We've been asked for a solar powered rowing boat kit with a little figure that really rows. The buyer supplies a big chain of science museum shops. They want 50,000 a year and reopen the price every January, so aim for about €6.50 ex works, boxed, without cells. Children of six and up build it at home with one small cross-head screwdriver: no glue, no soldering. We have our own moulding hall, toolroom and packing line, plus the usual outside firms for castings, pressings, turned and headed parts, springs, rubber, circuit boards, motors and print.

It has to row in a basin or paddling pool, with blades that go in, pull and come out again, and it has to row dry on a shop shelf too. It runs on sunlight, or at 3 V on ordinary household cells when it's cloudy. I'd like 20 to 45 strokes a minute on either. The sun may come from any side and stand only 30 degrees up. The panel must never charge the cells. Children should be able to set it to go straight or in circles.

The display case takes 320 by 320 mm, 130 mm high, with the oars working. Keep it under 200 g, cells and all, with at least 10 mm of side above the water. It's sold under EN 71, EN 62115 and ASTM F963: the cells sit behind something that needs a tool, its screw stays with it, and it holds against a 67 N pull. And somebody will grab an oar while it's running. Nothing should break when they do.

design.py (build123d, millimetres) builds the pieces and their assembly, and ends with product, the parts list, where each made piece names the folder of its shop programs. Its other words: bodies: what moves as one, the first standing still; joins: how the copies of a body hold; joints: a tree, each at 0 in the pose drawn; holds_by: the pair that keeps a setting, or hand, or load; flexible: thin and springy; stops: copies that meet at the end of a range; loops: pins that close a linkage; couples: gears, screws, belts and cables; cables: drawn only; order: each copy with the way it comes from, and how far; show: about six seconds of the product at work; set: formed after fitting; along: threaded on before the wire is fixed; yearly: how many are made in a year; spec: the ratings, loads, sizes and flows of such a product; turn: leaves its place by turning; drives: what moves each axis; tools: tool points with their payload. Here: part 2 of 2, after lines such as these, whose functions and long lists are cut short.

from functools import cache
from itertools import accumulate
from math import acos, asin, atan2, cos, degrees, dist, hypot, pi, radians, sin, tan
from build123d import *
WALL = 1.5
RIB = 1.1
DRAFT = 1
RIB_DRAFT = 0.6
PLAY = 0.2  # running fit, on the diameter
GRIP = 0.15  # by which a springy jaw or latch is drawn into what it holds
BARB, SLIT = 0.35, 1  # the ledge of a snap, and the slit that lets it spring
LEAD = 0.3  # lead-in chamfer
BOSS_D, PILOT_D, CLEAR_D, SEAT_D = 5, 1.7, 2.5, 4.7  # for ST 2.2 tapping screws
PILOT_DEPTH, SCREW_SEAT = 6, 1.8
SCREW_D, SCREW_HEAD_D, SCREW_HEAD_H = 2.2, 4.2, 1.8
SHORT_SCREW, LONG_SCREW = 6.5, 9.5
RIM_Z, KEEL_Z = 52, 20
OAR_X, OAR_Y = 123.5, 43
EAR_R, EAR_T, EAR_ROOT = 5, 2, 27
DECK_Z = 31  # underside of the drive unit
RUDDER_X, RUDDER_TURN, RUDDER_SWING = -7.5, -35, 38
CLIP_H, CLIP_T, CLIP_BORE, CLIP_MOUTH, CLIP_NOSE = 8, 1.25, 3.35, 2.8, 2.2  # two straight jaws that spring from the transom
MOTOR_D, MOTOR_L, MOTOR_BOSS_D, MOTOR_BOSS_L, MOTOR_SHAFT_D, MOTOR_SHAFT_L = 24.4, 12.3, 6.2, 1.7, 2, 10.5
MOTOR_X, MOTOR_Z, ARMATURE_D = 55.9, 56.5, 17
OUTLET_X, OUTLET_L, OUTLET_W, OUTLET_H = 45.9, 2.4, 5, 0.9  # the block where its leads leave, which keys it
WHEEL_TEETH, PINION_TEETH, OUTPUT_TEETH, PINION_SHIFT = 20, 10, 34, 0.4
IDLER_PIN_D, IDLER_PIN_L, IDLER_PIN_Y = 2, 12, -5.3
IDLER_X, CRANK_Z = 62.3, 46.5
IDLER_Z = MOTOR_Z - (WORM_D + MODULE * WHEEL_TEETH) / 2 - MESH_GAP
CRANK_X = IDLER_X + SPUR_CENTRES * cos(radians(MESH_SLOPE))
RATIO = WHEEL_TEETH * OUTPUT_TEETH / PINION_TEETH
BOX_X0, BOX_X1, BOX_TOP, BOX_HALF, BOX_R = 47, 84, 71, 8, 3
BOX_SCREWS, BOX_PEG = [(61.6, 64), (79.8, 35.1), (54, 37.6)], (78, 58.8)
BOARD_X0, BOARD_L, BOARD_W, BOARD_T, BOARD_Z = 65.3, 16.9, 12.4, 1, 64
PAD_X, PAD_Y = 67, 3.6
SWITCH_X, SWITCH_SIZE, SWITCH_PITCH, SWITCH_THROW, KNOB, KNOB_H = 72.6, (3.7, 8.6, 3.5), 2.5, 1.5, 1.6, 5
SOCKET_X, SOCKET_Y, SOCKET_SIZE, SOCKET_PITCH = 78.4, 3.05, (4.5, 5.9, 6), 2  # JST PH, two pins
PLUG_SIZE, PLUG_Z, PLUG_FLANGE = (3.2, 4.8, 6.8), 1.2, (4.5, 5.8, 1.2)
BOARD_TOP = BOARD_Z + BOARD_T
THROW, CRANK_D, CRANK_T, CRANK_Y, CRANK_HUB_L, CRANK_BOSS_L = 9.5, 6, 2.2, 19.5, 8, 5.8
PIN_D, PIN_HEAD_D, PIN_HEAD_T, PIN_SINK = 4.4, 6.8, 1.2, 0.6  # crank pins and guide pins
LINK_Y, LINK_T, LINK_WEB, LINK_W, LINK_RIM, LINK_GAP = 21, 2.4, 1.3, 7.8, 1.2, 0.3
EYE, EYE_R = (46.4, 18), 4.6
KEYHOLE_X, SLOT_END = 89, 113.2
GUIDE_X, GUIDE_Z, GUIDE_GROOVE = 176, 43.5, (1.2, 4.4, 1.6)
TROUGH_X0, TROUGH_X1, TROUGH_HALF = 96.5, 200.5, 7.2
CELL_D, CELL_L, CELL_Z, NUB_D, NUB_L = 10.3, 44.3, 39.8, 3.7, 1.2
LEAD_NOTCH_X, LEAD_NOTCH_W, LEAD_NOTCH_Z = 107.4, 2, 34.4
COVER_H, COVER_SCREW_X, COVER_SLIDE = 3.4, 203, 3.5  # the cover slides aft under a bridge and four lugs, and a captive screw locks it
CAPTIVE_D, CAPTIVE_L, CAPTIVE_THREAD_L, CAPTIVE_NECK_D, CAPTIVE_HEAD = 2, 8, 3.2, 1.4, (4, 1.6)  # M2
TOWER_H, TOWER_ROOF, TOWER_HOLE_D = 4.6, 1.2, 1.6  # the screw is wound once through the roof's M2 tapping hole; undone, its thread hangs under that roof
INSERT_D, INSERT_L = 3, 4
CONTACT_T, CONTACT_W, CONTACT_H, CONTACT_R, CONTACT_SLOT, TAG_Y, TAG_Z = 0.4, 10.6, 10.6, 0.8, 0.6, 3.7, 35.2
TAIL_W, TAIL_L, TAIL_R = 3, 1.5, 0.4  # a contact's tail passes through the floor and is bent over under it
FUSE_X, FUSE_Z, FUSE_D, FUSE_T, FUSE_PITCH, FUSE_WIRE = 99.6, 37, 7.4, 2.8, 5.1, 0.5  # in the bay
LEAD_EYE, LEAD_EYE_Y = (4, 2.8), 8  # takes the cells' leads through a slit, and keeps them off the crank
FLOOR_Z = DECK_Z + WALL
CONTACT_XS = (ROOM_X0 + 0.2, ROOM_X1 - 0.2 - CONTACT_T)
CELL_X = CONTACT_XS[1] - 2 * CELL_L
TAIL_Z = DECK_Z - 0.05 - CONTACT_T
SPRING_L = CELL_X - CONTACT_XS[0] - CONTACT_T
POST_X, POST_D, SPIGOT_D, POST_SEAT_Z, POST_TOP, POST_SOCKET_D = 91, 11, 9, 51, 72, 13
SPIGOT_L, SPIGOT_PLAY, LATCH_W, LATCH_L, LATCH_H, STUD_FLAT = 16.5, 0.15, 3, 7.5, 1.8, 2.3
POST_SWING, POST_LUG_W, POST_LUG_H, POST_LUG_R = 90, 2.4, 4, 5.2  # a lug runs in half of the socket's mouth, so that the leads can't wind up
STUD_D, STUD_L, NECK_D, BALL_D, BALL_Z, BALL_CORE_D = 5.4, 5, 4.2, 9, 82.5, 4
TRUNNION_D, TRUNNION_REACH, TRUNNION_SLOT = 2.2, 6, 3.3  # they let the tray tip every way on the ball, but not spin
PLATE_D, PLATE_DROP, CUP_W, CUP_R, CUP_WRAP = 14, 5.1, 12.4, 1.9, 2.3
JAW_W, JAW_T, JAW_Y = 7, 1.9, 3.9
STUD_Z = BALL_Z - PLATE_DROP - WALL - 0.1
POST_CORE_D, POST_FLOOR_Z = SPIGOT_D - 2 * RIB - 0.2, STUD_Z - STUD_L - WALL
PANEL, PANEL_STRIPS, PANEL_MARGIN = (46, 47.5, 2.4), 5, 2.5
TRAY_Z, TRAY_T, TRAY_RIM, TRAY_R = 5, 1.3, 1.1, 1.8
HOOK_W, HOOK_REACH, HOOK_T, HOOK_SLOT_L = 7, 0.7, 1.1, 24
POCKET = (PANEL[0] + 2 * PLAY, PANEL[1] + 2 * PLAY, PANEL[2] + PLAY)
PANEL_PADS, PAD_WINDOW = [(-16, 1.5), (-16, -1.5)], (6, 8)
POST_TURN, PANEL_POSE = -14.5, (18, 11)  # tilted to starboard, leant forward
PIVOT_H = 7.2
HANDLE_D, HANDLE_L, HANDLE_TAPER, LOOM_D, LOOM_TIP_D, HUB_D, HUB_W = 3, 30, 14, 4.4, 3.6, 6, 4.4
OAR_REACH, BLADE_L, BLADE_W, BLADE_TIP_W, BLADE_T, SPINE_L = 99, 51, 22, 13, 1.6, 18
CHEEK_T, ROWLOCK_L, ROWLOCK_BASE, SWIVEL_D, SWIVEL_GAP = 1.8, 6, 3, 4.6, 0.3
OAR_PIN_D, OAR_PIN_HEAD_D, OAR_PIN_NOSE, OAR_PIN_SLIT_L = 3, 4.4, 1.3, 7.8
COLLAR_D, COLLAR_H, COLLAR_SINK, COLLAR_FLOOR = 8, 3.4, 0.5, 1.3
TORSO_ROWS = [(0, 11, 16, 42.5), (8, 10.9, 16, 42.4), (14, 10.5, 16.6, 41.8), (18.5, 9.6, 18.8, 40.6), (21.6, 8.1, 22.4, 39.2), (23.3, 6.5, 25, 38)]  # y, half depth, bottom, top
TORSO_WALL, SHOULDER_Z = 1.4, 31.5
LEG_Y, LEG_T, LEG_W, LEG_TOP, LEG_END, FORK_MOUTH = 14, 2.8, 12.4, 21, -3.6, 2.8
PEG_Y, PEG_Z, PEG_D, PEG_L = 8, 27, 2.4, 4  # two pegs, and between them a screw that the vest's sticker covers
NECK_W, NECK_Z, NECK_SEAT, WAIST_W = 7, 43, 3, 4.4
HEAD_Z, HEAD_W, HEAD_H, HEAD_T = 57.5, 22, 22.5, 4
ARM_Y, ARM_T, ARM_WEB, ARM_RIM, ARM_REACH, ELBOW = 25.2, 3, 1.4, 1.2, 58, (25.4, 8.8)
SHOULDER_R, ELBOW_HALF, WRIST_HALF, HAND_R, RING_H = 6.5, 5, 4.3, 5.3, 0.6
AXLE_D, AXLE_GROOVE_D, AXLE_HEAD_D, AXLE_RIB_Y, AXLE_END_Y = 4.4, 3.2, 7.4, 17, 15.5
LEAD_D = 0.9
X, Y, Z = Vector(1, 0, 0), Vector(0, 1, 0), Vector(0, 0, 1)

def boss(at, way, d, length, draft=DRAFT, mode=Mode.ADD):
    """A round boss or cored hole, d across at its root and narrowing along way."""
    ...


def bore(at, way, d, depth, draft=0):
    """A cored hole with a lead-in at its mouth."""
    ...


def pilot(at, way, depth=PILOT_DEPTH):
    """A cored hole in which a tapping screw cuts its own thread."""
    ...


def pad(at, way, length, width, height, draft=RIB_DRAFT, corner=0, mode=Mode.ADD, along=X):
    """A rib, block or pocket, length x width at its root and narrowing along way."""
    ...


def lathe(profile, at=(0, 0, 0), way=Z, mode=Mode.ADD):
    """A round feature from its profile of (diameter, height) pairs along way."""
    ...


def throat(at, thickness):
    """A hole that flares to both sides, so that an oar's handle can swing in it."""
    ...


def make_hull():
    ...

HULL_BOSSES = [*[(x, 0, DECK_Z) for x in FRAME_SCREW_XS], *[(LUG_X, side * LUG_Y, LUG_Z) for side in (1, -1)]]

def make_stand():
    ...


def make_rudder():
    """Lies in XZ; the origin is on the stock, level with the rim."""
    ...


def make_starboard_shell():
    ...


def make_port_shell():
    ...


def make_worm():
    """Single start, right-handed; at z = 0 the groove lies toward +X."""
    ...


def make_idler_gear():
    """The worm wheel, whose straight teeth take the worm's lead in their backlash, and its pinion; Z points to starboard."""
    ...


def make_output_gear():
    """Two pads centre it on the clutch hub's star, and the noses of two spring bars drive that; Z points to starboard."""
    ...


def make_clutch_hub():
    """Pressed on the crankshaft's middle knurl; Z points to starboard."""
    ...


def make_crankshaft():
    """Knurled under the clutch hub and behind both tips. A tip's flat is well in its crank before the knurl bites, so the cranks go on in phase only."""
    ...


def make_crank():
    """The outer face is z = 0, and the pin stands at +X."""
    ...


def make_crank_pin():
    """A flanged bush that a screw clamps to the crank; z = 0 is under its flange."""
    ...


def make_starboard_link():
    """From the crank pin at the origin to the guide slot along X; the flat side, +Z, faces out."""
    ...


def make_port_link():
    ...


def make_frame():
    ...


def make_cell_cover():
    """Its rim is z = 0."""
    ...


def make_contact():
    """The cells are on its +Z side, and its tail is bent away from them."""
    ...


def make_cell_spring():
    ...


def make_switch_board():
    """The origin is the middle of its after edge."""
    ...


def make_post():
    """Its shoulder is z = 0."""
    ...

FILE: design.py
@cache
def make_ball_stud():
    """The ball's centre is the origin. A screw from inside the post draws it down, and a flat keeps it from turning."""
    seat = STUD_Z - BALL_Z
    with BuildPart() as stud:
        Sphere(BALL_D / 2)
        lathe([(STUD_D - 0.4, seat - STUD_L), (STUD_D - 0.1, seat - STUD_L + LEAD), (STUD_D, seat + 0.1), (PLATE_D, seat + 0.1), (PLATE_D, -PLATE_DROP),
               (NECK_D + 0.8, -PLATE_DROP), (NECK_D, 0.4 - PLATE_DROP), (NECK_D, 0)])
        for way in (X, -X):
            lathe([(TRUNNION_D, 0), (TRUNNION_D, TRUNNION_REACH - LEAD), (TRUNNION_D - 2 * LEAD, TRUNNION_REACH)], way=way)
        boss((0, 0, BALL_D / 2), -Z, BALL_CORE_D, BALL_D - 2, 2, Mode.SUBTRACT)  # cored
        split(bisect_by=Plane.XY.offset(BALL_D / 2 - 0.8), keep=Keep.BOTTOM)
        pad((0, STUD_FLAT + 0.5, seat - STUD_L), Z, STUD_D, 1, STUD_L - 0.8, 0, mode=Mode.SUBTRACT)
        pilot((0, 0, seat - STUD_L), Z, STUD_L + 0.6)
    return stud.part


PANEL_Z = TRAY_Z + TRAY_T
RIM_TOP = PANEL_Z + POCKET[2]


def jaw_windows():
    """The room inside each jaw, open through the floor, so that its lip is formed from above."""
    rib = TRUNNION_SLOT / 2 + RIB
    with BuildPart() as windows:
        Sphere(BALL_D / 2 - GRIP)
        boss((0, 0, 0), Z, BALL_D - 2 * GRIP, PANEL_Z, -RIB_DRAFT)
        pad((0, 0, -BALL_D), Z, BALL_D, 2 * JAW_Y - 1, 3 * BALL_D, 0, mode=Mode.SUBTRACT)
        for side in (1, -1):
            pad((0, side * (rib + JAW_Y) / 2, 0.5 - CUP_WRAP), Z, JAW_W - 1, JAW_Y - rib - 0.16, PANEL_Z + CUP_WRAP - 0.5, -RIB_DRAFT)
    return windows.part


@cache
def make_panel_tray():
    """The centre of its ball cup is the origin."""
    length, width, depth = POCKET
    with BuildPart() as tray:
        pad((0, 0, TRAY_Z), Z, length + 2 * TRAY_RIM + 0.2, width + 2 * TRAY_RIM + 0.2, RIM_TOP - TRAY_Z, DRAFT, TRAY_R)
        pad((0, 0, PANEL_Z), Z, length, width, depth, -DRAFT, 0.5, Mode.SUBTRACT)
        with BuildSketch(Plane.YZ):  # two hooks, each on a length of rim that a slot frees
            edge = width / 2
            Polygon((edge + 0.1, RIM_TOP), (edge - HOOK_REACH, RIM_TOP), (edge - HOOK_REACH, RIM_TOP + 0.4), (edge + 0.2, RIM_TOP + HOOK_T), (edge + 1, RIM_TOP + HOOK_T), (edge + 1, RIM_TOP), align=None)
            mirror(about=Plane.YZ)
        extrude(amount=HOOK_W / 2, both=True)
        for side in (1, -1):
            pad((0, side * (edge - 0.7), TRAY_Z), Z, HOOK_SLOT_L, 1.4, TRAY_T, 0, mode=Mode.SUBTRACT)
        pad((PANEL_PADS[0][0], 0, TRAY_Z), Z, *PAD_WINDOW, TRAY_T, 0, 1.5, Mode.SUBTRACT)
        pad((length / 2 + TRAY_RIM, 0, TRAY_Z), Z, WALL, HOOK_W - 2, TRAY_T + 0.5, DRAFT)  # tab on the forward edge
        height, rib = TRAY_Z + CUP_WRAP, TRUNNION_SLOT / 2 + RIB / 2 - 0.05
        with BuildPart():  # two end walls and two ribs seat the ball, and guide its trunnions
            pad((0, 0, -CUP_WRAP), Z, CUP_W, CUP_W, height, -RIB_DRAFT, CUP_R)
            pad((0, 0, -CUP_WRAP), Z, BALL_D + 0.4, 2 * CUP_W, height, mode=Mode.SUBTRACT)
            for side in (1, -1):
                pad((0, side * rib, 0), Z, CUP_W - WALL, RIB - 0.1, TRAY_Z, -RIB_DRAFT)
            pad((0, 0, -CUP_WRAP), Z, 2 * CUP_W, TRUNNION_SLOT + 0.05, height, mode=Mode.SUBTRACT)
            Sphere(BALL_D / 2 + 0.02, mode=Mode.SUBTRACT)
        for side in (1, -1):  # two jaws spring under the ball, and press it into its seat
            pad((0, side * (JAW_Y + JAW_T / 2), -CUP_WRAP), Z, JAW_W, JAW_T, height, -RIB_DRAFT)
        add(jaw_windows(), mode=Mode.SUBTRACT)
        boss((0, 0, -CUP_WRAP), Z, 2 * (JAW_Y + LEAD), LEAD + 0.1, 45, Mode.SUBTRACT)  # lead-in
    return tray.part


# Oars

@cache
def make_oar():
    """Along X from its pivot; the blade lies in XY."""
    root = OAR_REACH - BLADE_L
    with BuildPart() as oar:
        lathe([(HANDLE_D - 1.4, -HANDLE_L), (HANDLE_D, 0.8 - HANDLE_L), (HANDLE_D, -HANDLE_TAPER), (LOOM_D - 0.2, -4), (LOOM_D - 0.2, 4), (LOOM_D, 6),
               (LOOM_TIP_D, root + 3), (BLADE_T - 0.4, root + SPINE_L)], way=X)
        Cylinder(HUB_D / 2, HUB_W)
        with BuildSketch():
            with BuildLine():
                for side in (1, -1):
                    Spline((root, side), (root + 0.2 * BLADE_L, side * 0.35 * BLADE_W), (root + 0.55 * BLADE_L, side * BLADE_W / 2), (OAR_REACH - 1, side * BLADE_TIP_W / 2))
                ThreePointArc((OAR_REACH - 1, BLADE_TIP_W / 2), (OAR_REACH, 0), (OAR_REACH - 1, -BLADE_TIP_W / 2))
                Line((root, -1), (root, 1))
            make_face()
            fillet(vertices().group_by(Axis.X)[-1], 3)
        extrude(amount=BLADE_T / 2, both=True)
        bore((0, 0, HUB_W / 2), -Z, OAR_PIN_D + PLAY, HUB_W)
    return oar.part


FORK_GAP = HUB_W + 0.3
FORK_W = FORK_GAP + 2 * CHEEK_T
SWIVEL_L = EAR_T + SWIVEL_GAP + COLLAR_SINK


@cache
def make_rowlock():
    """Stands on z = 0; the oar passes along X."""
    with BuildPart() as rowlock:
        with BuildSketch(Plane.XZ):
            Rectangle(ROWLOCK_L, PIVOT_H, align=(Align.CENTER, Align.MIN))
            with Locations((0, PIVOT_H)):
                Circle(ROWLOCK_L / 2)
        extrude(amount=FORK_W / 2, both=True)
        pad((0, 0, ROWLOCK_BASE), Z, 2 * ROWLOCK_L, FORK_GAP, 2 * PIVOT_H, 0, mode=Mode.SUBTRACT)
        lathe([(SWIVEL_D - LEAD, -SWIVEL_L), (SWIVEL_D, LEAD / 2 - SWIVEL_L), (SWIVEL_D, 0)])
        pilot((0, 0, -SWIVEL_L), Z, SWIVEL_L + ROWLOCK_BASE)
        bore((0, -FORK_W / 2, PIVOT_H), Y, OAR_PIN_D + PLAY, FORK_W)
    return rowlock.part


@cache
def make_rowlock_collar():
    """Its face under the ear is z = 0. A sunk screw clamps it to the swivel's end."""
    with BuildPart() as collar:
        lathe([(COLLAR_D - 1.2, -COLLAR_H), (COLLAR_D - 1.1, -WALL), (COLLAR_D - 0.1, -WALL), (COLLAR_D, 0)])
        boss((0, 0, 0), -Z, SWIVEL_D + 0.1, COLLAR_SINK, 0, Mode.SUBTRACT)
        boss((0, 0, 0), -Z, CLEAR_D, COLLAR_H, 0, Mode.SUBTRACT)
        boss((0, 0, -COLLAR_SINK - COLLAR_FLOOR), -Z, SEAT_D - 0.1, COLLAR_H, -RIB_DRAFT, Mode.SUBTRACT)
    return collar.part


@cache
def make_oar_pin():
    """Its head bears on z = 0; its split nose snaps behind the rowlock's far cheek."""
    ledge = -FORK_W - SWIVEL_GAP
    tip = ledge - OAR_PIN_NOSE
    with BuildPart() as pin:
        lathe([(OAR_PIN_D, ledge), (OAR_PIN_D, 0), (OAR_PIN_HEAD_D, 0), (OAR_PIN_HEAD_D, 0.8), (OAR_PIN_HEAD_D - 0.8, 1.2)])
        for side in (1, -1):
            lathe([(OAR_PIN_D - 1.1, tip), (OAR_PIN_D, ledge - LEAD), (OAR_PIN_D, ledge)], (side * (BARB + PLAY / 2), 0, 0))
        pad((0, 0, tip), Z, SLIT, 2 * OAR_PIN_D, OAR_PIN_SLIT_L, 0, mode=Mode.SUBTRACT)
    return pin.part


# Figure

@cache
def torso_body(wall, side):
    """The half of the trunk's barrel on one side of x = 0, or the room that lies wall inside it."""
    rows = [(-y, *rest) for y, *rest in TORSO_ROWS[:0:-1]] + TORSO_ROWS
    shrink = 1 - wall / TORSO_ROWS[-1][0]
    with BuildPart() as body:
        for y, depth, bottom, top in rows:
            with BuildSketch(Plane((0, y * shrink, (bottom + top) / 2), x_dir=-side * X, z_dir=Y)):
                with BuildLine():
                    points = [((depth - wall) * cos(radians(a)), ((top - bottom) / 2 - wall) * sin(radians(a))) for a in range(0, 360, 20)]
                    add(Edge.make_spline(points, periodic=True, parameters=list(range(len(points) + 1))))
                make_face()
        loft()
        pad((0, 0, SHOULDER_Z), side * X, 2 * (TORSO_ROWS[-1][0] - wall) - 0.02, 2 * NECK_Z, NECK_Z, mode=Mode.INTERSECT, along=Y)
    return body.part


def fork_notch(hand):
    """The notch by which a leg snaps over its guide pin."""
    with BuildPart() as notch:
        with BuildSketch(Plane.XZ.offset(-hand * LEG_Y)):
            Circle((PIN_D + PLAY) / 2)
            Polygon((-FORK_MOUTH / 2, 0), (-FORK_MOUTH / 2, -2.1), (-PIN_D / 2, LEG_END), (PIN_D / 2, LEG_END), (FORK_MOUTH / 2, -2.1), (FORK_MOUTH / 2, 0), align=None)
        extrude(amount=LEG_T / 2, both=True)
    return notch.part


def torso_half(side):
    """The chest (-1) or the back (1), each with half of both legs; they part at x = 0."""
    way, wall_y = side * X, TORSO_ROWS[-1][0]
    with BuildPart() as ribs:
        for hand in (1, -1):
            boss((0, hand * PEG_Y, PEG_Z), way, PEG_D + (1 if side > 0 else 2 * RIB), 11, -RIB_DRAFT)
            pad((0, hand * LEG_Y, SHOULDER_Z - 2), way, RIB, 2 * (NECK_Z - PEG_Z), 11, -RIB_DRAFT, along=Y)  # a bulkhead over each leg stiffens its fork
            pad((0, hand * AXLE_RIB_Y, SHOULDER_Z), way, RIB, AXLE_GROOVE_D + 3, 11, -RIB_DRAFT, along=Y)
        pad((0, 0, PEG_Z), way, 2 * LEG_Y, RIB, 11, -RIB_DRAFT, along=Y)
        pad((0, 0, NECK_Z - NECK_SEAT / 2), way, HEAD_T + 3, NECK_SEAT, 8, 0, along=Y)
        boss((0, 0, PEG_Z), way, BOSS_D - 0.4 if side > 0 else SEAT_D + 2 * RIB - 0.2, 11, -RIB_DRAFT)
    with BuildPart() as half:
        add(torso_body(0, side))
        boss((0, 0, NECK_Z - 2.4), Z, NECK_W + 2.4, 2.4, 15)
        for hand in (1, -1):
            with BuildSketch(Plane.XZ.offset(-hand * LEG_Y)):
                Polygon((-LEG_W / 2, LEG_TOP), (-LEG_W / 2 + 0.4, LEG_END), (LEG_W / 2 - 0.4, LEG_END), (LEG_W / 2, LEG_TOP), align=None)
                fillet(vertices().group_by(Axis.Y)[0], 1.2)
            blank = extrude(amount=LEG_T, both=True, mode=Mode.PRIVATE)
            add(blank & pad((0, hand * LEG_Y, LEG_TOP / 2), way, LEG_T, 2 * LEG_TOP, LEG_W, DRAFT, mode=Mode.PRIVATE, along=Y))
            add(fork_notch(hand), mode=Mode.SUBTRACT)
        add(torso_body(TORSO_WALL, side) - ribs.part, mode=Mode.SUBTRACT)
        split(bisect_by=Plane.YZ, keep=Keep.TOP if side > 0 else Keep.BOTTOM)
        for hand in (1, -1):
            boss((0, hand * AXLE_END_Y, SHOULDER_Z), hand * Y, AXLE_GROOVE_D + 0.1, wall_y, 0, Mode.SUBTRACT)
        pad((0, 0, NECK_Z), way, HEAD_T, 2 * NECK_SEAT + 1, WAIST_W / 2, 0, mode=Mode.SUBTRACT, along=Y)
        for hand in (1, -1):
            if side > 0:
                lathe([(PEG_D, 0), (PEG_D - 0.08, PEG_L - LEAD), (PEG_D - 2 * LEAD, PEG_L)], (0, hand * PEG_Y, PEG_Z), -X)
            else:
                bore((0, hand * PEG_Y, PEG_Z), -X, PEG_D + 0.1, PEG_L + 4, RIB_DRAFT)
        if side > 0:
            pilot((0, 0, PEG_Z), X, PILOT_DEPTH + 3)
        else:
            boss((0, 0, PEG_Z), -X, CLEAR_D, SCREW_SEAT, 0, Mode.SUBTRACT)
            boss((-SCREW_SEAT, 0, PEG_Z), -X, SEAT_D - 0.1, 11, -RIB_DRAFT, Mode.SUBTRACT)
    return half.part


@cache
def make_chest():
    return torso_half(-1)


@cache
def make_back():
    return torso_half(1)


@cache
def make_head():
    """A flat head in profile; the origin is where the neck stands on the trunk."""
    with BuildPart() as head:
        with BuildSketch():
            with Locations((0, HEAD_Z - NECK_Z)):
                Ellipse(HEAD_W / 2, HEAD_H / 2)
            Rectangle(NECK_W, HEAD_Z - NECK_Z, align=(Align.CENTER, Align.MIN))
            fillet([v for v in vertices() if 1 < v.Y < HEAD_Z - NECK_Z - 5 and abs(v.X) > 1], 2)
        extrude(amount=HEAD_T / 2, both=True)
        fillet([e for e in edges().filter_by(Plane.XY) if e.center().Y > 0.1], 1.2)
        with BuildSketch():  # waist and foot, shut in between chest and back
            Rectangle(WAIST_W - 0.1, NECK_SEAT + 1, align=(Align.CENTER, Align.MAX))
            with Locations((0, -NECK_SEAT - 0.1)):
                Rectangle(NECK_W, WALL, align=(Align.CENTER, Align.MAX))
        extrude(amount=HEAD_T / 2 - 0.05, both=True)
    return head.part


def bent_bar(inset):
    """Upper arm and forearm between the shoulder's boss and the hand."""
    x, y = -ELBOW[0], -ELBOW[1]
    top, elbow, wrist = SHOULDER_R - 1.2 - inset, ELBOW_HALF + 0.3 - inset, WRIST_HALF - inset
    with BuildSketch() as bar:
        Polygon((-top / 3, top), (x, y + elbow), (-ARM_REACH, wrist), (-ARM_REACH, -wrist), (x, y - elbow), (top / 3, -top), align=None)
        fillet([v for v in vertices() if abs(v.X - x) < 1], 4)
    return bar.sketch


@cache
def make_starboard_arm():
    """A rigid bent arm from the shoulder at the origin to the hand at -X; the flat side, +Z, faces out."""
    with BuildSketch() as outline:
        add(bent_bar(0))
        Circle(SHOULDER_R)
        with Locations((-ARM_REACH, 0)):
            Circle(HAND_R)
    with BuildSketch(Plane.XY.offset(-ARM_T / 2)) as recess:
        add(bent_bar(ARM_RIM))
        Circle(SHOULDER_R - 0.5, mode=Mode.SUBTRACT)
        with Locations((-ARM_REACH, 0)):
            Circle(HAND_R - 0.4, mode=Mode.SUBTRACT)
    with BuildPart() as arm:
        extrude(outline.sketch, amount=ARM_T / 2, both=True)
        fillet(faces().sort_by(Axis.Z)[-1].edges(), 0.5)
        extrude(recess.sketch, amount=ARM_T - ARM_WEB, dir=Z, mode=Mode.SUBTRACT)
        for x, r in ((0, SHOULDER_R), (-ARM_REACH, HAND_R)):  # raised rings round shoulder and hand
            boss((x, 0, ARM_T / 2), Z, 2 * r - 1.2, RING_H, 25)
        boss((-ARM_REACH, 0, ARM_T / 2 + RING_H), -Z, 2 * HAND_R - 3.2, RING_H, 35, Mode.SUBTRACT)
        boss((0, 0, ARM_T / 2 + RING_H), -Z, AXLE_HEAD_D + 1, 0.6 + RING_H, 10, Mode.SUBTRACT)
        bore((0, 0, ARM_T / 2 - 0.6), -Z, AXLE_D + PLAY, ARM_T)
        throat((-ARM_REACH, 0, 0), ARM_T)
    return arm.part


@cache
def make_port_arm():
    return mirror(make_starboard_arm(), Plane.XY)


@cache
def make_shoulder_pin():
    """Z runs out from the figure's middle; its groove is shut in between chest and back."""
    wall_y, head = TORSO_ROWS[-1][0], ARM_Y + ARM_T / 2 - 0.4
    flange = wall_y - TORSO_WALL - 0.1
    with BuildPart() as pin:
        lathe([(AXLE_GROOVE_D, AXLE_RIB_Y - 1), (AXLE_GROOVE_D, flange - 1.5), (AXLE_D, flange - 1), (AXLE_D, flange), (AXLE_GROOVE_D, flange), (AXLE_GROOVE_D, wall_y + 0.1),
               (AXLE_D, wall_y + 0.1), (AXLE_D, head), (AXLE_HEAD_D, head), (AXLE_HEAD_D, head + 0.9), (AXLE_HEAD_D - 1.2, head + 1.4)])
    return pin.part


# Bought parts

def make_motor_can():
    with BuildPart() as can:
        lathe([(MOTOR_BOSS_D, -MOTOR_L - 0.6), (MOTOR_BOSS_D, -MOTOR_L), (MOTOR_D, -MOTOR_L), (MOTOR_D, -0.6), (MOTOR_D - 1.2, 0), (MOTOR_BOSS_D, 0), (MOTOR_BOSS_D, MOTOR_BOSS_L)])
        pad((1 - MOTOR_D / 2, 0, OUTLET_X - MOTOR_X), -X, OUTLET_L, OUTLET_W, OUTLET_H + 1, 0, along=Z)
        with PolarLocations(8.5, 6):
            Cylinder(0.8, 2, mode=Mode.SUBTRACT)
        boss((0, 0, MOTOR_BOSS_L), -Z, MOTOR_SHAFT_D + 0.06, MOTOR_L + MOTOR_BOSS_L, 0, Mode.SUBTRACT)
        boss((0, 0, -1.6), -Z, ARMATURE_D + 0.6, MOTOR_L - 3.2, 0, Mode.SUBTRACT)
    return can.part


def make_motor_rotor():
    with BuildPart() as rotor:
        lathe([(MOTOR_SHAFT_D, 0.1 - MOTOR_L), (MOTOR_SHAFT_D, MOTOR_SHAFT_L - 0.2), (MOTOR_SHAFT_D - 0.4, MOTOR_SHAFT_L)])
        boss((0, 0, -1.7), -Z, ARMATURE_D, MOTOR_L - 3.4, 0)
    return rotor.part


def make_solar_panel():
    with BuildPart() as panel:
        pad((0, 0, 0), Z, *PANEL, 0, 0.8)
        length, width = (side - 2 * PANEL_MARGIN for side in PANEL[:2])
        with BuildSketch(Plane.XY.offset(PANEL[2])):  # busbar, and the seams between its strips of silicon
            Rectangle(length, 1.6)
            with GridLocations(length / PANEL_STRIPS, 0, PANEL_STRIPS - 1, 1):
                Rectangle(0.4, width)
        extrude(amount=-0.25, mode=Mode.SUBTRACT)
    return panel.part


def make_cell():
    with BuildPart() as cell:
        shoulder = CELL_L - NUB_L
        lathe([(CELL_D - 0.8, 0), (CELL_D, 0.5), (CELL_D, shoulder - 0.5), (CELL_D - 0.8, shoulder), (NUB_D, shoulder), (NUB_D, CELL_L)])
    return cell.part


def make_switch():
    with BuildPart() as switch:
        pad((0, 0, 0), Z, *SWITCH_SIZE, 0)
        pad((0, 0, SWITCH_SIZE[2]), -Z, KNOB + 0.1, KNOB + 2 * SWITCH_THROW, 2, 0, mode=Mode.SUBTRACT)
    return switch.part


def make_switch_knob():
    with BuildPart() as knob:
        pad((0, 0, SWITCH_SIZE[2] - 1.95), Z, KNOB, KNOB, KNOB_H + 2, 0)
    return knob.part


def make_socket():
    with BuildPart() as socket:
        pad((0, 0, 0), Z, *SOCKET_SIZE, 0)
        pad((0, 0, PLUG_Z), Z, PLUG_SIZE[0] - 0.04, PLUG_SIZE[1] - 0.04, PLUG_SIZE[2], 0, mode=Mode.SUBTRACT)
        pad((PLUG_SIZE[0] / 2, 0, PLUG_Z), Z, 1.4, 1, PLUG_SIZE[2], 0, mode=Mode.SUBTRACT)
    return socket.part


def make_plug():
    with BuildPart() as plug:
        pad((0, 0, PLUG_Z), Z, *PLUG_SIZE, 0)
        pad((PLUG_SIZE[0] / 2, 0, PLUG_Z), Z, 1, 0.9, PLUG_SIZE[2], 0)  # key
        pad((0, 0, PLUG_Z + PLUG_SIZE[2]), -Z, *PLUG_FLANGE, 0)  # stands above the roof, to be gripped
    return plug.part


def make_fuse():
    """The origin is the middle of its disc; one leg is bent to lie under the minus contact's tail."""
    drop = FUSE_Z - TAIL_Z + FUSE_WIRE / 2
    knee, tail = Vector(0, -FUSE_PITCH / 2, -drop), Vector(CONTACT_XS[0] - TAIL_R - FUSE_X, 0.5, -drop)
    with BuildPart() as fuse:
        lathe([(FUSE_D - 1.6, -FUSE_T / 2), (FUSE_D, -0.5), (FUSE_D, 0.5), (FUSE_D - 1.6, FUSE_T / 2)], way=X)
        for side in (1, -1):
            boss((0, side * FUSE_PITCH / 2, 0), -Z, FUSE_WIRE, drop + 0.1, 0)
        way = (tail - knee).normalized()
        boss(knee - way * FUSE_WIRE, way, FUSE_WIRE + 0.02, (tail - knee).length + FUSE_WIRE, 0)
    return fuse.part


def make_cover_screw():
    head_d, head_h = CAPTIVE_HEAD
    neck = CAPTIVE_THREAD_L - CAPTIVE_L
    with BuildPart() as screw:
        lathe([(CAPTIVE_NECK_D, -CAPTIVE_L), (CAPTIVE_D, LEAD - CAPTIVE_L), (CAPTIVE_D, neck), (CAPTIVE_NECK_D, neck), (CAPTIVE_NECK_D, 0), (head_d, 0), (head_d, 0.7), (2.4, head_h)])
        for along in (X, Y):
            pad((0, 0, head_h), -Z, 2, 0.5, 1, 0, mode=Mode.SUBTRACT, along=along)
    return screw.part


def make_insert():
    with BuildPart() as insert:
        boss((0, 0, 0), -Z, INSERT_D, INSERT_L, 0)
        boss((0, 0, 0), -Z, CAPTIVE_D, INSERT_L, 0, Mode.SUBTRACT)
    return insert.part


def make_screw(length):
    with BuildPart() as screw:
        lathe([(0.4, -length), (SCREW_D, 0.8 * SCREW_D - length), (SCREW_D, 0), (SCREW_HEAD_D, 0), (SCREW_HEAD_D, 1.05), (2.8, SCREW_HEAD_H)])
        for along in (X, Y):
            pad((0, 0, SCREW_HEAD_H), -Z, 2.2, 0.5, 1, 0, mode=Mode.SUBTRACT, along=along)
    return screw.part


def make_idler_pin():
    with BuildPart() as pin:
        lathe([(IDLER_PIN_D - 0.4, 0), (IDLER_PIN_D, 0.2), (IDLER_PIN_D, IDLER_PIN_L - 0.2), (IDLER_PIN_D - 0.4, IDLER_PIN_L)])
    return pin.part



def facing(at, way, along=X):
    return Plane(at, x_dir=along, z_dir=way).location


def in_side_view(x, y, z, slope=0):
    """Places a piece that is drawn in side view, with its Z to starboard."""
    return facing((x, y, z), -Y) * Rot(0, 0, slope)


PIN_X = CRANK_X - THROW
LINK_SLOPE = degrees(atan2(GUIDE_Z - CRANK_Z, GUIDE_X - PIN_X))
link_place = lambda side: in_side_view(PIN_X, side * LINK_Y, CRANK_Z, LINK_SLOPE)
eye = lambda side: (link_place(side) * Pos(*EYE)).position
pivot = lambda side: Vector(OAR_X, side * OAR_Y, RIM_Z + PIVOT_H)
oar_way = lambda side: (pivot(side) - eye(side)).normalized()
lift_axis = lambda side: oar_way(side).cross(Z).normalized() * side
hand = lambda side: pivot(side) - oar_way(side) * ((OAR_Y - ARM_Y) / abs(oar_way(side).Y))
HIP = Vector(GUIDE_X, 0, GUIDE_Z)
SPAN = hypot(hand(1).X - GUIDE_X, hand(1).Z - GUIDE_Z)
LEAN = degrees(atan2(hand(1).X - GUIDE_X, hand(1).Z - GUIDE_Z) + acos((SPAN ** 2 + SHOULDER_Z ** 2 - ARM_REACH ** 2) / (2 * SPAN * SHOULDER_Z)))
figure_place = Pos(HIP) * Rot(0, LEAN, 0)
shoulder = lambda side: (figure_place * Pos(0, side * ARM_Y, SHOULDER_Z)).position
ARM_SLOPE = degrees(atan2(shoulder(1).Z - hand(1).Z, shoulder(1).X - hand(1).X))
BALL = Vector(POST_X, 0, BALL_Z)
post_turn = Rot(0, 0, POST_TURN)
panel_place = Pos(BALL) * post_turn * Rot(*PANEL_POSE, 0)

if __name__ == "__main__":
    SIDES = (-1, 1)
    short_screw, long_screw, cell, socket, plug = make_screw(SHORT_SCREW), make_screw(LONG_SCREW), make_cell(), make_socket(), make_plug()
    motor_place = facing((MOTOR_X, 0, MOTOR_Z), X, -Z)
    bush_y = LINK_Y + LINK_T / 2 + LINK_GAP
    assembly = Compound(children=[
        Location() * make_hull(),  # Hull-1
        Location() * make_stand(),  # Stand-1
        Pos(RUDDER_X, 0, RIM_Z) * Rot(0, 0, RUDDER_TURN) * make_rudder(),  # Rudder-1
        Location() * make_starboard_shell(),  # Starboard shell-1
        Location() * make_port_shell(),  # Port shell-1
        motor_place * make_motor_can(),  # Motor can-1
        motor_place * make_motor_rotor(),  # Motor rotor-1
        facing((IDLER_X, 0, MOTOR_Z), X, -Z) * make_worm(),  # Worm-1
        in_side_view(IDLER_X, 0, IDLER_Z) * make_idler_gear(),  # Idler gear-1
        facing((IDLER_X, IDLER_PIN_Y, IDLER_Z), Y) * make_idler_pin(),  # Idler pin-1
        in_side_view(CRANK_X, 0, CRANK_Z) * make_output_gear(),  # Output gear-1
        in_side_view(CRANK_X, 0, CRANK_Z) * make_clutch_hub(),  # Clutch hub-1
        in_side_view(CRANK_X, 0, CRANK_Z) * make_crankshaft(),  # Crankshaft-1
        *[facing((CRANK_X, s * CRANK_Y, CRANK_Z), s * Y, -X) * make_crank() for s in SIDES],  # Crank

        *[facing((PIN_X, s * bush_y, CRANK_Z), s * Y) * make_crank_pin() for s in SIDES],  # Crank pin
        *[facing((PIN_X, s * (bush_y + PIN_HEAD_T), CRANK_Z), s * Y) * long_screw for s in SIDES],  # Crank screw
        link_place(-1) * make_starboard_link(),  # Starboard link-1
        link_place(1) * make_port_link(),  # Port link-1
        *[facing((x, SCREW_SEAT, z), Y) * short_screw for x, z in BOX_SCREWS],  # Screw
        *[Pos(x, y, top + WALL) * short_screw for x, y, top in HULL_BOSSES],  # Screw
        *[facing((OAR_X, s * OAR_Y, RIM_Z - SWIVEL_L - COLLAR_FLOOR), -Z) * short_screw for s in SIDES],  # Screw
        figure_place * facing((-SCREW_SEAT, 0, PEG_Z), -X, Y) * short_screw,  # Screw-10
        facing((POST_X, 0, POST_FLOOR_Z), -Z) * short_screw,  # Screw-11
        Pos(BOARD_X0, 0, BOARD_Z) * make_switch_board(),  # Switch board-1
        Pos(SWITCH_X, 0, BOARD_TOP) * make_switch(),  # Switch-1
        Pos(SWITCH_X, SWITCH_THROW, BOARD_TOP) * make_switch_knob(),  # Switch knob-1
        *[Pos(SOCKET_X, s * SOCKET_Y, BOARD_TOP) * socket for s in SIDES],  # Socket
        *[Pos(SOCKET_X, s * SOCKET_Y, BOARD_TOP) * plug for s in SIDES],  # Plug
        Location() * make_frame(),  # Frame-1
        Pos(0, 0, GUIDE_Z) * make_cell_cover(),  # Cell cover-1
        Pos(COVER_SCREW_X, 0, GUIDE_Z + TOWER_H) * make_cover_screw(),  # Cover screw-1
        Pos(COVER_SCREW_X, 0, GUIDE_Z) * make_insert(),  # Insert-1
        facing((CONTACT_XS[0], 0, FLOOR_Z + CONTACT_H / 2), X, Y) * make_contact(),  # Contact-1
        facing((CONTACT_XS[1] + CONTACT_T, 0, FLOOR_Z + CONTACT_H / 2), -X, -Y) * make_contact(),  # Contact-2
        Pos(FUSE_X, 0, FUSE_Z) * make_fuse(),  # Fuse-1
        facing((CELL_X - SPRING_L, 0, CELL_Z), X, Y) * make_cell_spring(),  # Cell spring-1
        *[facing((CELL_X + k * CELL_L, 0, CELL_Z), X, Y) * cell for k in range(2)],  # Cell
        Pos(POST_X, 0, POST_SEAT_Z) * post_turn * make_post(),  # Post-1
        Pos(BALL) * post_turn * make_ball_stud(),  # Ball stud-1
        panel_place * make_panel_tray(),  # Panel tray-1
        panel_place * Pos(0, 0, PANEL_Z) * make_solar_panel(),  # Solar panel-1
        *[facing((OAR_X, s * OAR_Y, RIM_Z), Z, lift_axis(s).cross(Z)) * make_rowlock() for s in SIDES],  # Rowlock
        *[Pos(OAR_X, s * OAR_Y, RIM_Z - EAR_T - SWIVEL_GAP) * make_rowlock_collar() for s in SIDES],  # Rowlock collar
        *[facing(pivot(s) - lift_axis(s) * FORK_W / 2, -lift_axis(s), Z) * make_oar_pin() for s in SIDES],  # Oar pin
        *[facing(pivot(s), -lift_axis(s), oar_way(s)) * make_oar() for s in SIDES],  # Oar
        figure_place * make_chest(),  # Chest-1
        figure_place * make_back(),  # Back-1
        figure_place * facing((0, 0, NECK_Z), -Y) * make_head(),  # Head-1
        *[figure_place * facing((0, 0, SHOULDER_Z), s * Y) * make_shoulder_pin() for s in SIDES],  # Shoulder pin
        in_side_view(*shoulder(-1), ARM_SLOPE) * make_starboard_arm(),  # Starboard arm-1
        in_side_view(*shoulder(1), ARM_SLOPE) * make_port_arm(),  # Port arm-1
    ])

WHITE, ORANGE, SMOKE = "white plastic", "#f07d12 plastic", "smoke grey clear plastic"
MOULDED = {
    "Hull": ("ABS", WHITE), "Stand": ("ABS", ORANGE), "Rudder": ("ABS", ORANGE),
    "Starboard shell": ("ABS", SMOKE), "Port shell": ("ABS", SMOKE),
    "Worm": ("acetal (POM)", WHITE), "Idler gear": ("PA6", WHITE), "Output gear": ("acetal (POM)", WHITE), "Clutch hub": ("PA6", WHITE),
    "Crank": ("acetal (POM)", "grey plastic"), "Crank pin": ("acetal (POM)", "grey plastic"), "Starboard link": ("ABS", SMOKE), "Port link": ("ABS", SMOKE),
    "Frame": ("ABS", SMOKE), "Cell cover": ("ABS", SMOKE), "Post": ("ABS", SMOKE), "Ball stud": ("acetal (POM)", "grey plastic"), "Panel tray": ("ABS", SMOKE),
    "Rowlock": ("ABS", ORANGE), "Rowlock collar": ("ABS", ORANGE), "Oar": ("TPU", ORANGE),  # 55 Shore D, ether-based for water; it bends where the clutch can't slip
    "Chest": ("ABS", WHITE), "Back": ("ABS", WHITE), "Head": ("ABS", WHITE), "Shoulder pin": ("ABS", WHITE),
    "Starboard arm": ("ABS", WHITE), "Port arm": ("ABS", WHITE),
}
MOTOR = "solar DC motor RF-300, 3 V, 2700 rpm unloaded, 0.18 A at stall, knurled shaft, anticlockwise seen from the shaft"
SWITCH = "slide switch, changeover with centre off and detents, 6 V 0.5 A"
# At 3 V, in N m and rpm. The gears run in silicone grease, and the steel shaft is its own journal.
# Through gears of 40% the cranks get 8 mN m, and rowing asks about 2, so the motor runs lightly loaded:
# 38 strokes a minute on the cells, 25 in full sun. The blades pull aft when it turns anticlockwise.
MOTOR_RATED, MOTOR_STALL, MOTOR_RPM = 0.0003, 0.0015, 2150
HANDS = [(1, -1, "starboard"), (2, 1, "port")]
RUDDER_RANGE = [-RUDDER_SWING - RUDDER_TURN, RUDDER_SWING - RUDDER_TURN]
POST_RANGE = [-POST_SWING - POST_TURN, POST_SWING - POST_TURN]
BALL_AXIS = Z.rotate(Axis.X, PANEL_POSE[0]).rotate(Axis.Z, POST_TURN)  # square to the trunnions, and to their slot
KEYHOLE_MOVE = HIP - (link_place(0) * Pos(KEYHOLE_X, 0)).position
BACKWARD, SPINE = X.rotate(Axis.Y, LEAN), Z.rotate(Axis.Y, LEAN)
SUNWARD = Plane(panel_place).z_dir


def both(piece):
    return [f"{piece}-1", f"{piece}-2"]


def hinge(name, on, moves, at, axis, **more):
    return {"name": name, "type": "hinge", "on": on, "moves": moves, "at": at, "axis": axis, **more}


def put(copies, way=None, travel=0):
    return {"put": [copies] if isinstance(copies, str) else copies, **({"from": way, "travel": travel} if travel else {})}


def lead(colour, *way):
    return {"d": LEAD_D, "finish": f"{colour} plastic", "through": [stop if len(stop) == 3 else ("boat", *stop) for stop in way]}


def into_plug(side, pole):
    return (SOCKET_X, side * SOCKET_Y + pole * SOCKET_PITCH / 2, BOARD_TOP + PLUG_Z + PLUG_SIZE[2]), -Z


def motor_lead(colour, pole):
    top, y = MOTOR_Z + MOTOR_D / 2, pole * PAD_Y
    return lead(colour, ((OUTLET_X + OUTLET_L / 2, pole * 1.9, top + 0.4), X), ((MOTOR_X - 2, y, top + 0.1), X), ((PAD_X - 3.5, y, top - 0.2), X), ((PAD_X, y, BOARD_TOP), -Z))


def cell_lead(colour, pole):
    """From the plus contact through the notch, or from the fuse under the frame; up through the eye beside the post, and over the gearbox into the port plug."""
    if pole > 0:
        start = [((CONTACT_XS[1], TAG_Y, TAG_Z), -X), ((LEAD_NOTCH_X + 3.2, TAG_Y, TAG_Z), -X), ((LEAD_NOTCH_X, TROUGH_HALF + 0.1, TAG_Z), Y), ((LEAD_NOTCH_X - 4, TROUGH_HALF + 3.6, TAG_Z), -X)]
    else:
        start = [((FUSE_X, FUSE_PITCH / 2, TAIL_Z - FUSE_WIRE / 2), Y), ((FUSE_X - 4, LEAD_EYE_Y + 1, DECK_Z + 0.4), (-1, 0, 0.7))]
    return lead(colour, *start, ((POST_X + pole * 0.9, LEAD_EYE_Y, GUIDE_Z - WALL), Z), ((POST_X + pole * 0.9, LEAD_EYE_Y, POST_SEAT_Z), Z),
                ((BOX_X1 + 1.5, LEAD_EYE_Y - 2 + pole * 0.7, BOX_TOP), (-0.2, 0, 1)), ((SOCKET_X + 3.2, SOCKET_Y + 1.2 + pole * 0.9, BOX_TOP + 5.6), (-1, -0.4, 0)), into_plug(1, pole))


def panel_lead(colour, pole):
    """From the panel's pad, with a loop of slack to starboard that keeps clear of the switch, into the starboard plug."""
    tag = (panel_place * Pos(*PANEL_PADS[pole < 0], PANEL_Z)).position
    return lead(colour, ("panel", tag, -SUNWARD), ((POST_X - 9 + pole * 0.6, -7, BOX_TOP + 10 + pole * 0.3), (0.5, -1, -0.4)), ((POST_X - 6 + pole * 0.6, -17, BOX_TOP + 1), (-0.2, -0.5, -1)),
                ((SOCKET_X + 0.5, -17 + pole * 0.6, BOX_TOP - 2), (-0.6, 0.5, 0.6)), ((SOCKET_X + pole * 0.5, -SOCKET_Y - 3.6 + pole * 0.6, BOX_TOP + 5.4 + pole * 0.5), Y), into_plug(-1, pole))


product = {
    "name": "Dual-power solar rowboat kit with a rowing figure",
    "yearly": 50000,
    "pieces": {
        **{name: {"folder": name.lower().replace(" ", "_"), "material": material, "finish": finish} for name, (material, finish) in MOULDED.items()},
        "Oar pin": {"folder": "oar_pin", "material": "acetal (POM)", "finish": ORANGE, "flexible": True},  # its two legs spring together to pass the holes
        "Crankshaft": {"folder": "crankshaft", "material": "stainless steel 304", "finish": "stainless steel"},
        "Contact": {"folder": "contact", "material": "brass C260", "finish": "nickel", "set": True},
        "Cell spring": {"folder": "cell_spring", "material": "stainless steel 304", "finish": "nickel"},
        "Switch board": {"folder": "switch_board", "material": "FR4", "finish": "green plastic"},
        "Motor can": {"bought": MOTOR, "finish": "zinc steel", "material": "steel", "grams": 15},
        "Motor rotor": {"bought": MOTOR, "finish": "stainless steel", "material": "steel", "grams": 7},
        "Solar panel": {"bought": "solar panel 2 V 130 mA, 46 x 47.5", "finish": "#0d1024 plastic", "material": "epoxy", "grams": 8},
        "Cell": {"bought": "CELL AAA", "finish": "#a3201c paint", "material": "steel", "grams": 11.5},
        "Switch": {"bought": SWITCH, "finish": "zinc steel", "material": "steel", "grams": 0.3},
        "Switch knob": {"bought": SWITCH, "finish": "black plastic", "material": "PA6", "grams": 0.05},
        "Socket": {"bought": "socket JST B2B-PH-K-S, 2 pins, 2 A", "finish": WHITE, "material": "PA6", "grams": 0.1},
        "Plug": {"bought": "plug JST PHR-2, 2 pins, 2 A", "finish": WHITE, "material": "PA6", "grams": 0.1},
        "Fuse": {"bought": "resettable fuse, radial PTC, holds 0.25 A, trips at 0.5 A", "finish": "yellow plastic", "material": "epoxy", "grams": 0.2},
        "Insert": {"bought": "INSERT M2x4", "finish": "brass"},
        "Cover screw": {"bought": "captive pan head screw M2 x 8, waisted shank", "finish": "stainless steel", "material": "stainless steel 304", "grams": 0.25,
                        "threads": [{"male": True, "d": CAPTIVE_D, "pitch": 0.4, "from": [0, 0, CAPTIVE_THREAD_L - CAPTIVE_L], "to": [0, 0, -CAPTIVE_L]}]},
        "Idler pin": {"bought": "ISO2338 2x12", "finish": "stainless steel"},
        "Screw": {"bought": "TAPPING 2.2x6.5", "finish": "stainless steel"},
        "Crank screw": {"bought": "TAPPING 2.2x9.5", "finish": "stainless steel"},
    },
    "bodies": {
        "boat": ["Stand-1", "Hull-1"],
        "crankshaft": ["Crankshaft-1", "Clutch hub-1", "Output gear-1", *both("Crank"), *both("Crank pin"), *both("Crank screw")],
        "idler": ["Idler gear-1"],
        "rotor": ["Motor rotor-1", "Worm-1"],
        **{f"{name} link": [f"{name.title()} link-1"] for _, _, name in HANDS},
        **{f"{name} rowlock": [f"Rowlock-{n}", f"Rowlock collar-{n}", f"Screw-{7 + n}", f"Oar pin-{n}"] for n, _, name in HANDS},
        **{f"{name} oar": [f"Oar-{n}"] for n, _, name in HANDS},
        "trunk": ["Chest-1", "Back-1", "Screw-10", "Head-1", *both("Shoulder pin")],
        **{f"{name} arm": [f"{name.title()} arm-1"] for _, _, name in HANDS},
        "post": ["Post-1", "Ball stud-1", "Screw-11"],
        "panel": ["Panel tray-1", "Solar panel-1"],
        "rudder": ["Rudder-1"],
        "knob": ["Switch knob-1"],
    },
    "joins": [
        ["Hull-1", "Stand-1", "rests"],
        ["Worm-1", "Motor rotor-1", "press"],
        ["Rudder-1", "Hull-1", "snap"], ["Panel tray-1", "Ball stud-1", "snap"], ["Chest-1", "Frame-1", "snap"], ["Back-1", "Frame-1", "snap"],
        *[[copy, "Crankshaft-1", "press"] for copy in ("Clutch hub-1", *both("Crank"))],
        *[[copy, "Switch board-1", "solder"] for copy in ("Switch-1", *both("Socket"))],
        *[[f"Plug-{n}", f"Socket-{n}", "press"] for n in (1, 2)],
        ["Cell spring-1", "Contact-1", "solder"], ["Fuse-1", "Contact-1", "solder"],
        *[[copy, "Frame-1", "stake"] for copy in both("Contact")],
        ["Insert-1", "Frame-1", "press"],
        ["Post-1", "Frame-1", "snap"],
        ["Solar panel-1", "Panel tray-1", "snap"],
        *[[f"Oar pin-{n}", f"Rowlock-{n}", "snap"] for n in (1, 2)],
    ],
    "joints": [
        hinge("crank", "boat", "crankshaft", (CRANK_X, 0, CRANK_Z), Y),
        hinge("idler", "boat", "idler", (IDLER_X, 0, IDLER_Z), Y),
        hinge("motor", "boat", "rotor", (MOTOR_X, 0, MOTOR_Z), X),
        *[hinge(f"{name} crank pin", "crankshaft", f"{name} link", (PIN_X, side * LINK_Y, CRANK_Z), Y) for _, side, name in HANDS],
        *[hinge(f"{name} sweep", "boat", f"{name} rowlock", (OAR_X, side * OAR_Y, RIM_Z - EAR_T / 2), Z) for _, side, name in HANDS],
        *[hinge(f"{name} lift", f"{name} rowlock", f"{name} oar", pivot(side), lift_axis(side)) for _, side, name in HANDS],
        hinge("hip", "boat", "trunk", HIP, Y),
        *[hinge(f"{name} shoulder", "trunk", f"{name} arm", shoulder(side), Y) for _, side, name in HANDS],
        hinge("rudder", "boat", "rudder", (RUDDER_X, 0, RIM_Z - CLIP_H / 2), Z, range=RUDDER_RANGE, holds_by=["Hull-1", "Rudder-1"]),
        hinge("post", "boat", "post", (POST_X, 0, GUIDE_Z), Z, range=POST_RANGE, holds_by=["Post-1", "Frame-1"]),
        {"name": "panel", "type": "ball", "on": "post", "moves": "panel", "at": BALL, "axis": BALL_AXIS, "holds_by": ["Panel tray-1", "Ball stud-1"],
         "range": {"tilt": [-20, 3], "lean": [-2, 49], "turn": [-5, 5]}},  # the post makes the turn; here it is the trunnions' play
        {"name": "switch", "type": "slide", "on": "boat", "moves": "knob", "at": (SWITCH_X, SWITCH_THROW, BOARD_TOP + SWITCH_SIZE[2]), "axis": Y,
         "range": [-2 * SWITCH_THROW, 0], "holds_by": ["Switch-1", "Switch knob-1"]},
    ],
    "stops": [*[{"joint": "rudder", "at": end, "between": ["Rudder-1", "Hull-1"]} for end in RUDDER_RANGE],
              *[{"joint": "post", "at": end, "between": ["Post-1", "Frame-1"]} for end in POST_RANGE],
              *[{"joint": "switch", "at": end, "between": ["Switch knob-1", "Switch-1"]} for end in (-2 * SWITCH_THROW, 0)]],
    "loops": [
        *[{"between": [f"{name} link", "boat"], "type": "slot", "at": HIP + Y * side * LINK_Y, "axis": Y, "along": X.rotate(Axis.Y, -LINK_SLOPE)} for _, side, name in HANDS],
        *[{"between": [f"{name} oar", f"{name} link"], "type": "slot", "at": eye(side), "axis": lift_axis(side), "along": oar_way(side)} for _, side, name in HANDS],
        *[{"between": [f"{name} oar", f"{name} arm"], "type": "slot", "at": hand(side), "axis": lift_axis(side), "along": oar_way(side)} for _, side, name in HANDS],
    ],
    "couples": [
        {"follows": "idler", "drive": "motor", "ratio": -1 / WHEEL_TEETH, "between": ["Idler gear-1", "Worm-1"]},
        {"follows": "crank", "drive": "idler", "ratio": -PINION_TEETH / OUTPUT_TEETH, "between": ["Output gear-1", "Idler gear-1"]},
    ],
    "drives": [{"joint": "motor", "by": ["Motor can-1", "Motor rotor-1"], "rated": MOTOR_RATED, "peak": MOTOR_STALL, "speed": 6 * MOTOR_RPM, "brake": False}],
    "tools": [{"on": f"Oar-{n}", "at": pivot(side) + oar_way(side) * (OAR_REACH - BLADE_L / 2), "payload_kg": 0.01} for n, side, _ in HANDS],
    # Solar rail: the panel, 2 V, 130 mA, by its two leads to the starboard socket J1.
    # Cell rail: two AAA cells in series, 3 V, 0.18 A at stall, to the port socket J2. Its resettable fuse of 0.25 A is soldered
    # to the minus contact, so it guards the leads and the board whichever socket the plug is in.
    # The switch takes one rail or the other to the motor's two leads, so the cells are never charged; its centre stops the motor.
    # Leads, plugs and switch bear the stall current. There is no brake, encoder or sensor.
    # Hot-melt fills the tray's window, seals the panel's pads and grips its leads; it is not drawn
    "cables": [route(colour, pole) for route in (motor_lead, cell_lead, panel_lead) for colour, pole in (("red", 1), ("black", -1))],
    "order": [
        {"group": "motor", "steps": [put(["Motor can-1", "Motor rotor-1"]), put("Worm-1", X, 15)]},
        {"group": "crankshaft", "steps": [put("Clutch hub-1"), put("Crankshaft-1", -Y, 40), put("Output gear-1", Y, 25)]},
        {"group": "board", "steps": [put("Switch board-1"), put(["Switch-1", "Switch knob-1"], Z, 10), *[put(copy, Z, 10) for copy in both("Socket")]]},
        {"group": "minus contact", "steps": [put("Contact-1"), put("Cell spring-1", X, 10)]},
        {"group": "frame", "steps": [put("Frame-1"), put("Insert-1", Z, 10), put("@minus contact", Z, 20), put("Contact-2", Z, 20), put("Fuse-1", -Z, 20)]},
        {"group": "drive unit", "steps": [
            put("Starboard shell-1"), put("@frame", Y, 30), put("Idler pin-1", Y, 20), put("@motor", Y, 30), put("Idler gear-1", Y, 20), put("@crankshaft", Y, 30),
            put("@board", Y, 20), put("Port shell-1", Y, 30), put(["Screw-1", "Screw-2", "Screw-3"], Y, 20), put("Crank-1", -Y, 15), put("Crank-2", Y, 15),
            *[{"put": [f"{name.title()} link-1"], "path": [KEYHOLE_MOVE, Y * side * 15]} for _, side, name in HANDS],
            *[put(f"{piece}-{n}", Y * side, 15) for n, side, _ in HANDS for piece in ("Crank pin", "Crank screw")]]},
        {"group": "boat", "steps": [
            put("Hull-1"), put("@drive unit", Z, 60), put([f"Screw-{n}" for n in range(4, 8)], Z, 50),
            put(both("Rowlock"), Z, 15), put(both("Rowlock collar"), -Z, 15), put(["Screw-8", "Screw-9"], -Z, 15), put("Rudder-1", -X, 15)]},
        put("Stand-1"), put("@boat", Z, 30),
        put("Cell-1", Z, 30), put("Cell-2", Z, 30), {"put": ["Cell cover-1"], "path": [X * COVER_SLIDE, Z * 30]}, put("Cover screw-1", Z, 20),
        *[{"group": f"{name} arm", "steps": [put(f"{name.title()} arm-1"), put(f"Shoulder pin-{n}", Y * side, 20)]} for n, side, name in HANDS],
        {"group": "figure", "steps": [put("Chest-1"), *[put(part, BACKWARD, 20) for part in ("Head-1", "@starboard arm", "@port arm", "Back-1")], put("Screw-10", -BACKWARD, 20)]},
        put("@figure", SPINE, 40),
        *[step for n, side, _ in HANDS for step in (put(f"Oar-{n}", oar_way(side), 40), put(f"Oar pin-{n}", -lift_axis(side), 15))],
        {"group": "post", "steps": [put("Post-1"), put("Ball stud-1", Z, 15), put("Screw-11", -Z, 45)]}, put("@post", Z, 25), *[put(copy, Z, 15) for copy in both("Plug")],
        {"group": "panel", "steps": [put("Panel tray-1"), put("Solar panel-1", SUNWARD, 10)]}, put("@panel", SUNWARD, 20),
    ],
    "show": [{"move": {"switch": -SWITCH_THROW}, "seconds": 0.2}, {"move": {"post": 45, "panel.tilt": -6, "panel.lean": 35, "rudder": -RUDDER_TURN}, "seconds": 0.8},
             {"move": {"switch": -2 * SWITCH_THROW}, "seconds": 0.2}, {"move": {"motor": 720 * RATIO}, "seconds": 4.8, "steady": True},
             {"move": {"switch": -SWITCH_THROW}, "seconds": 0.2}],
    "spec": {"grams": 178, "volts": 3},  # estimated: 170 g afloat and 8 g of stand
}
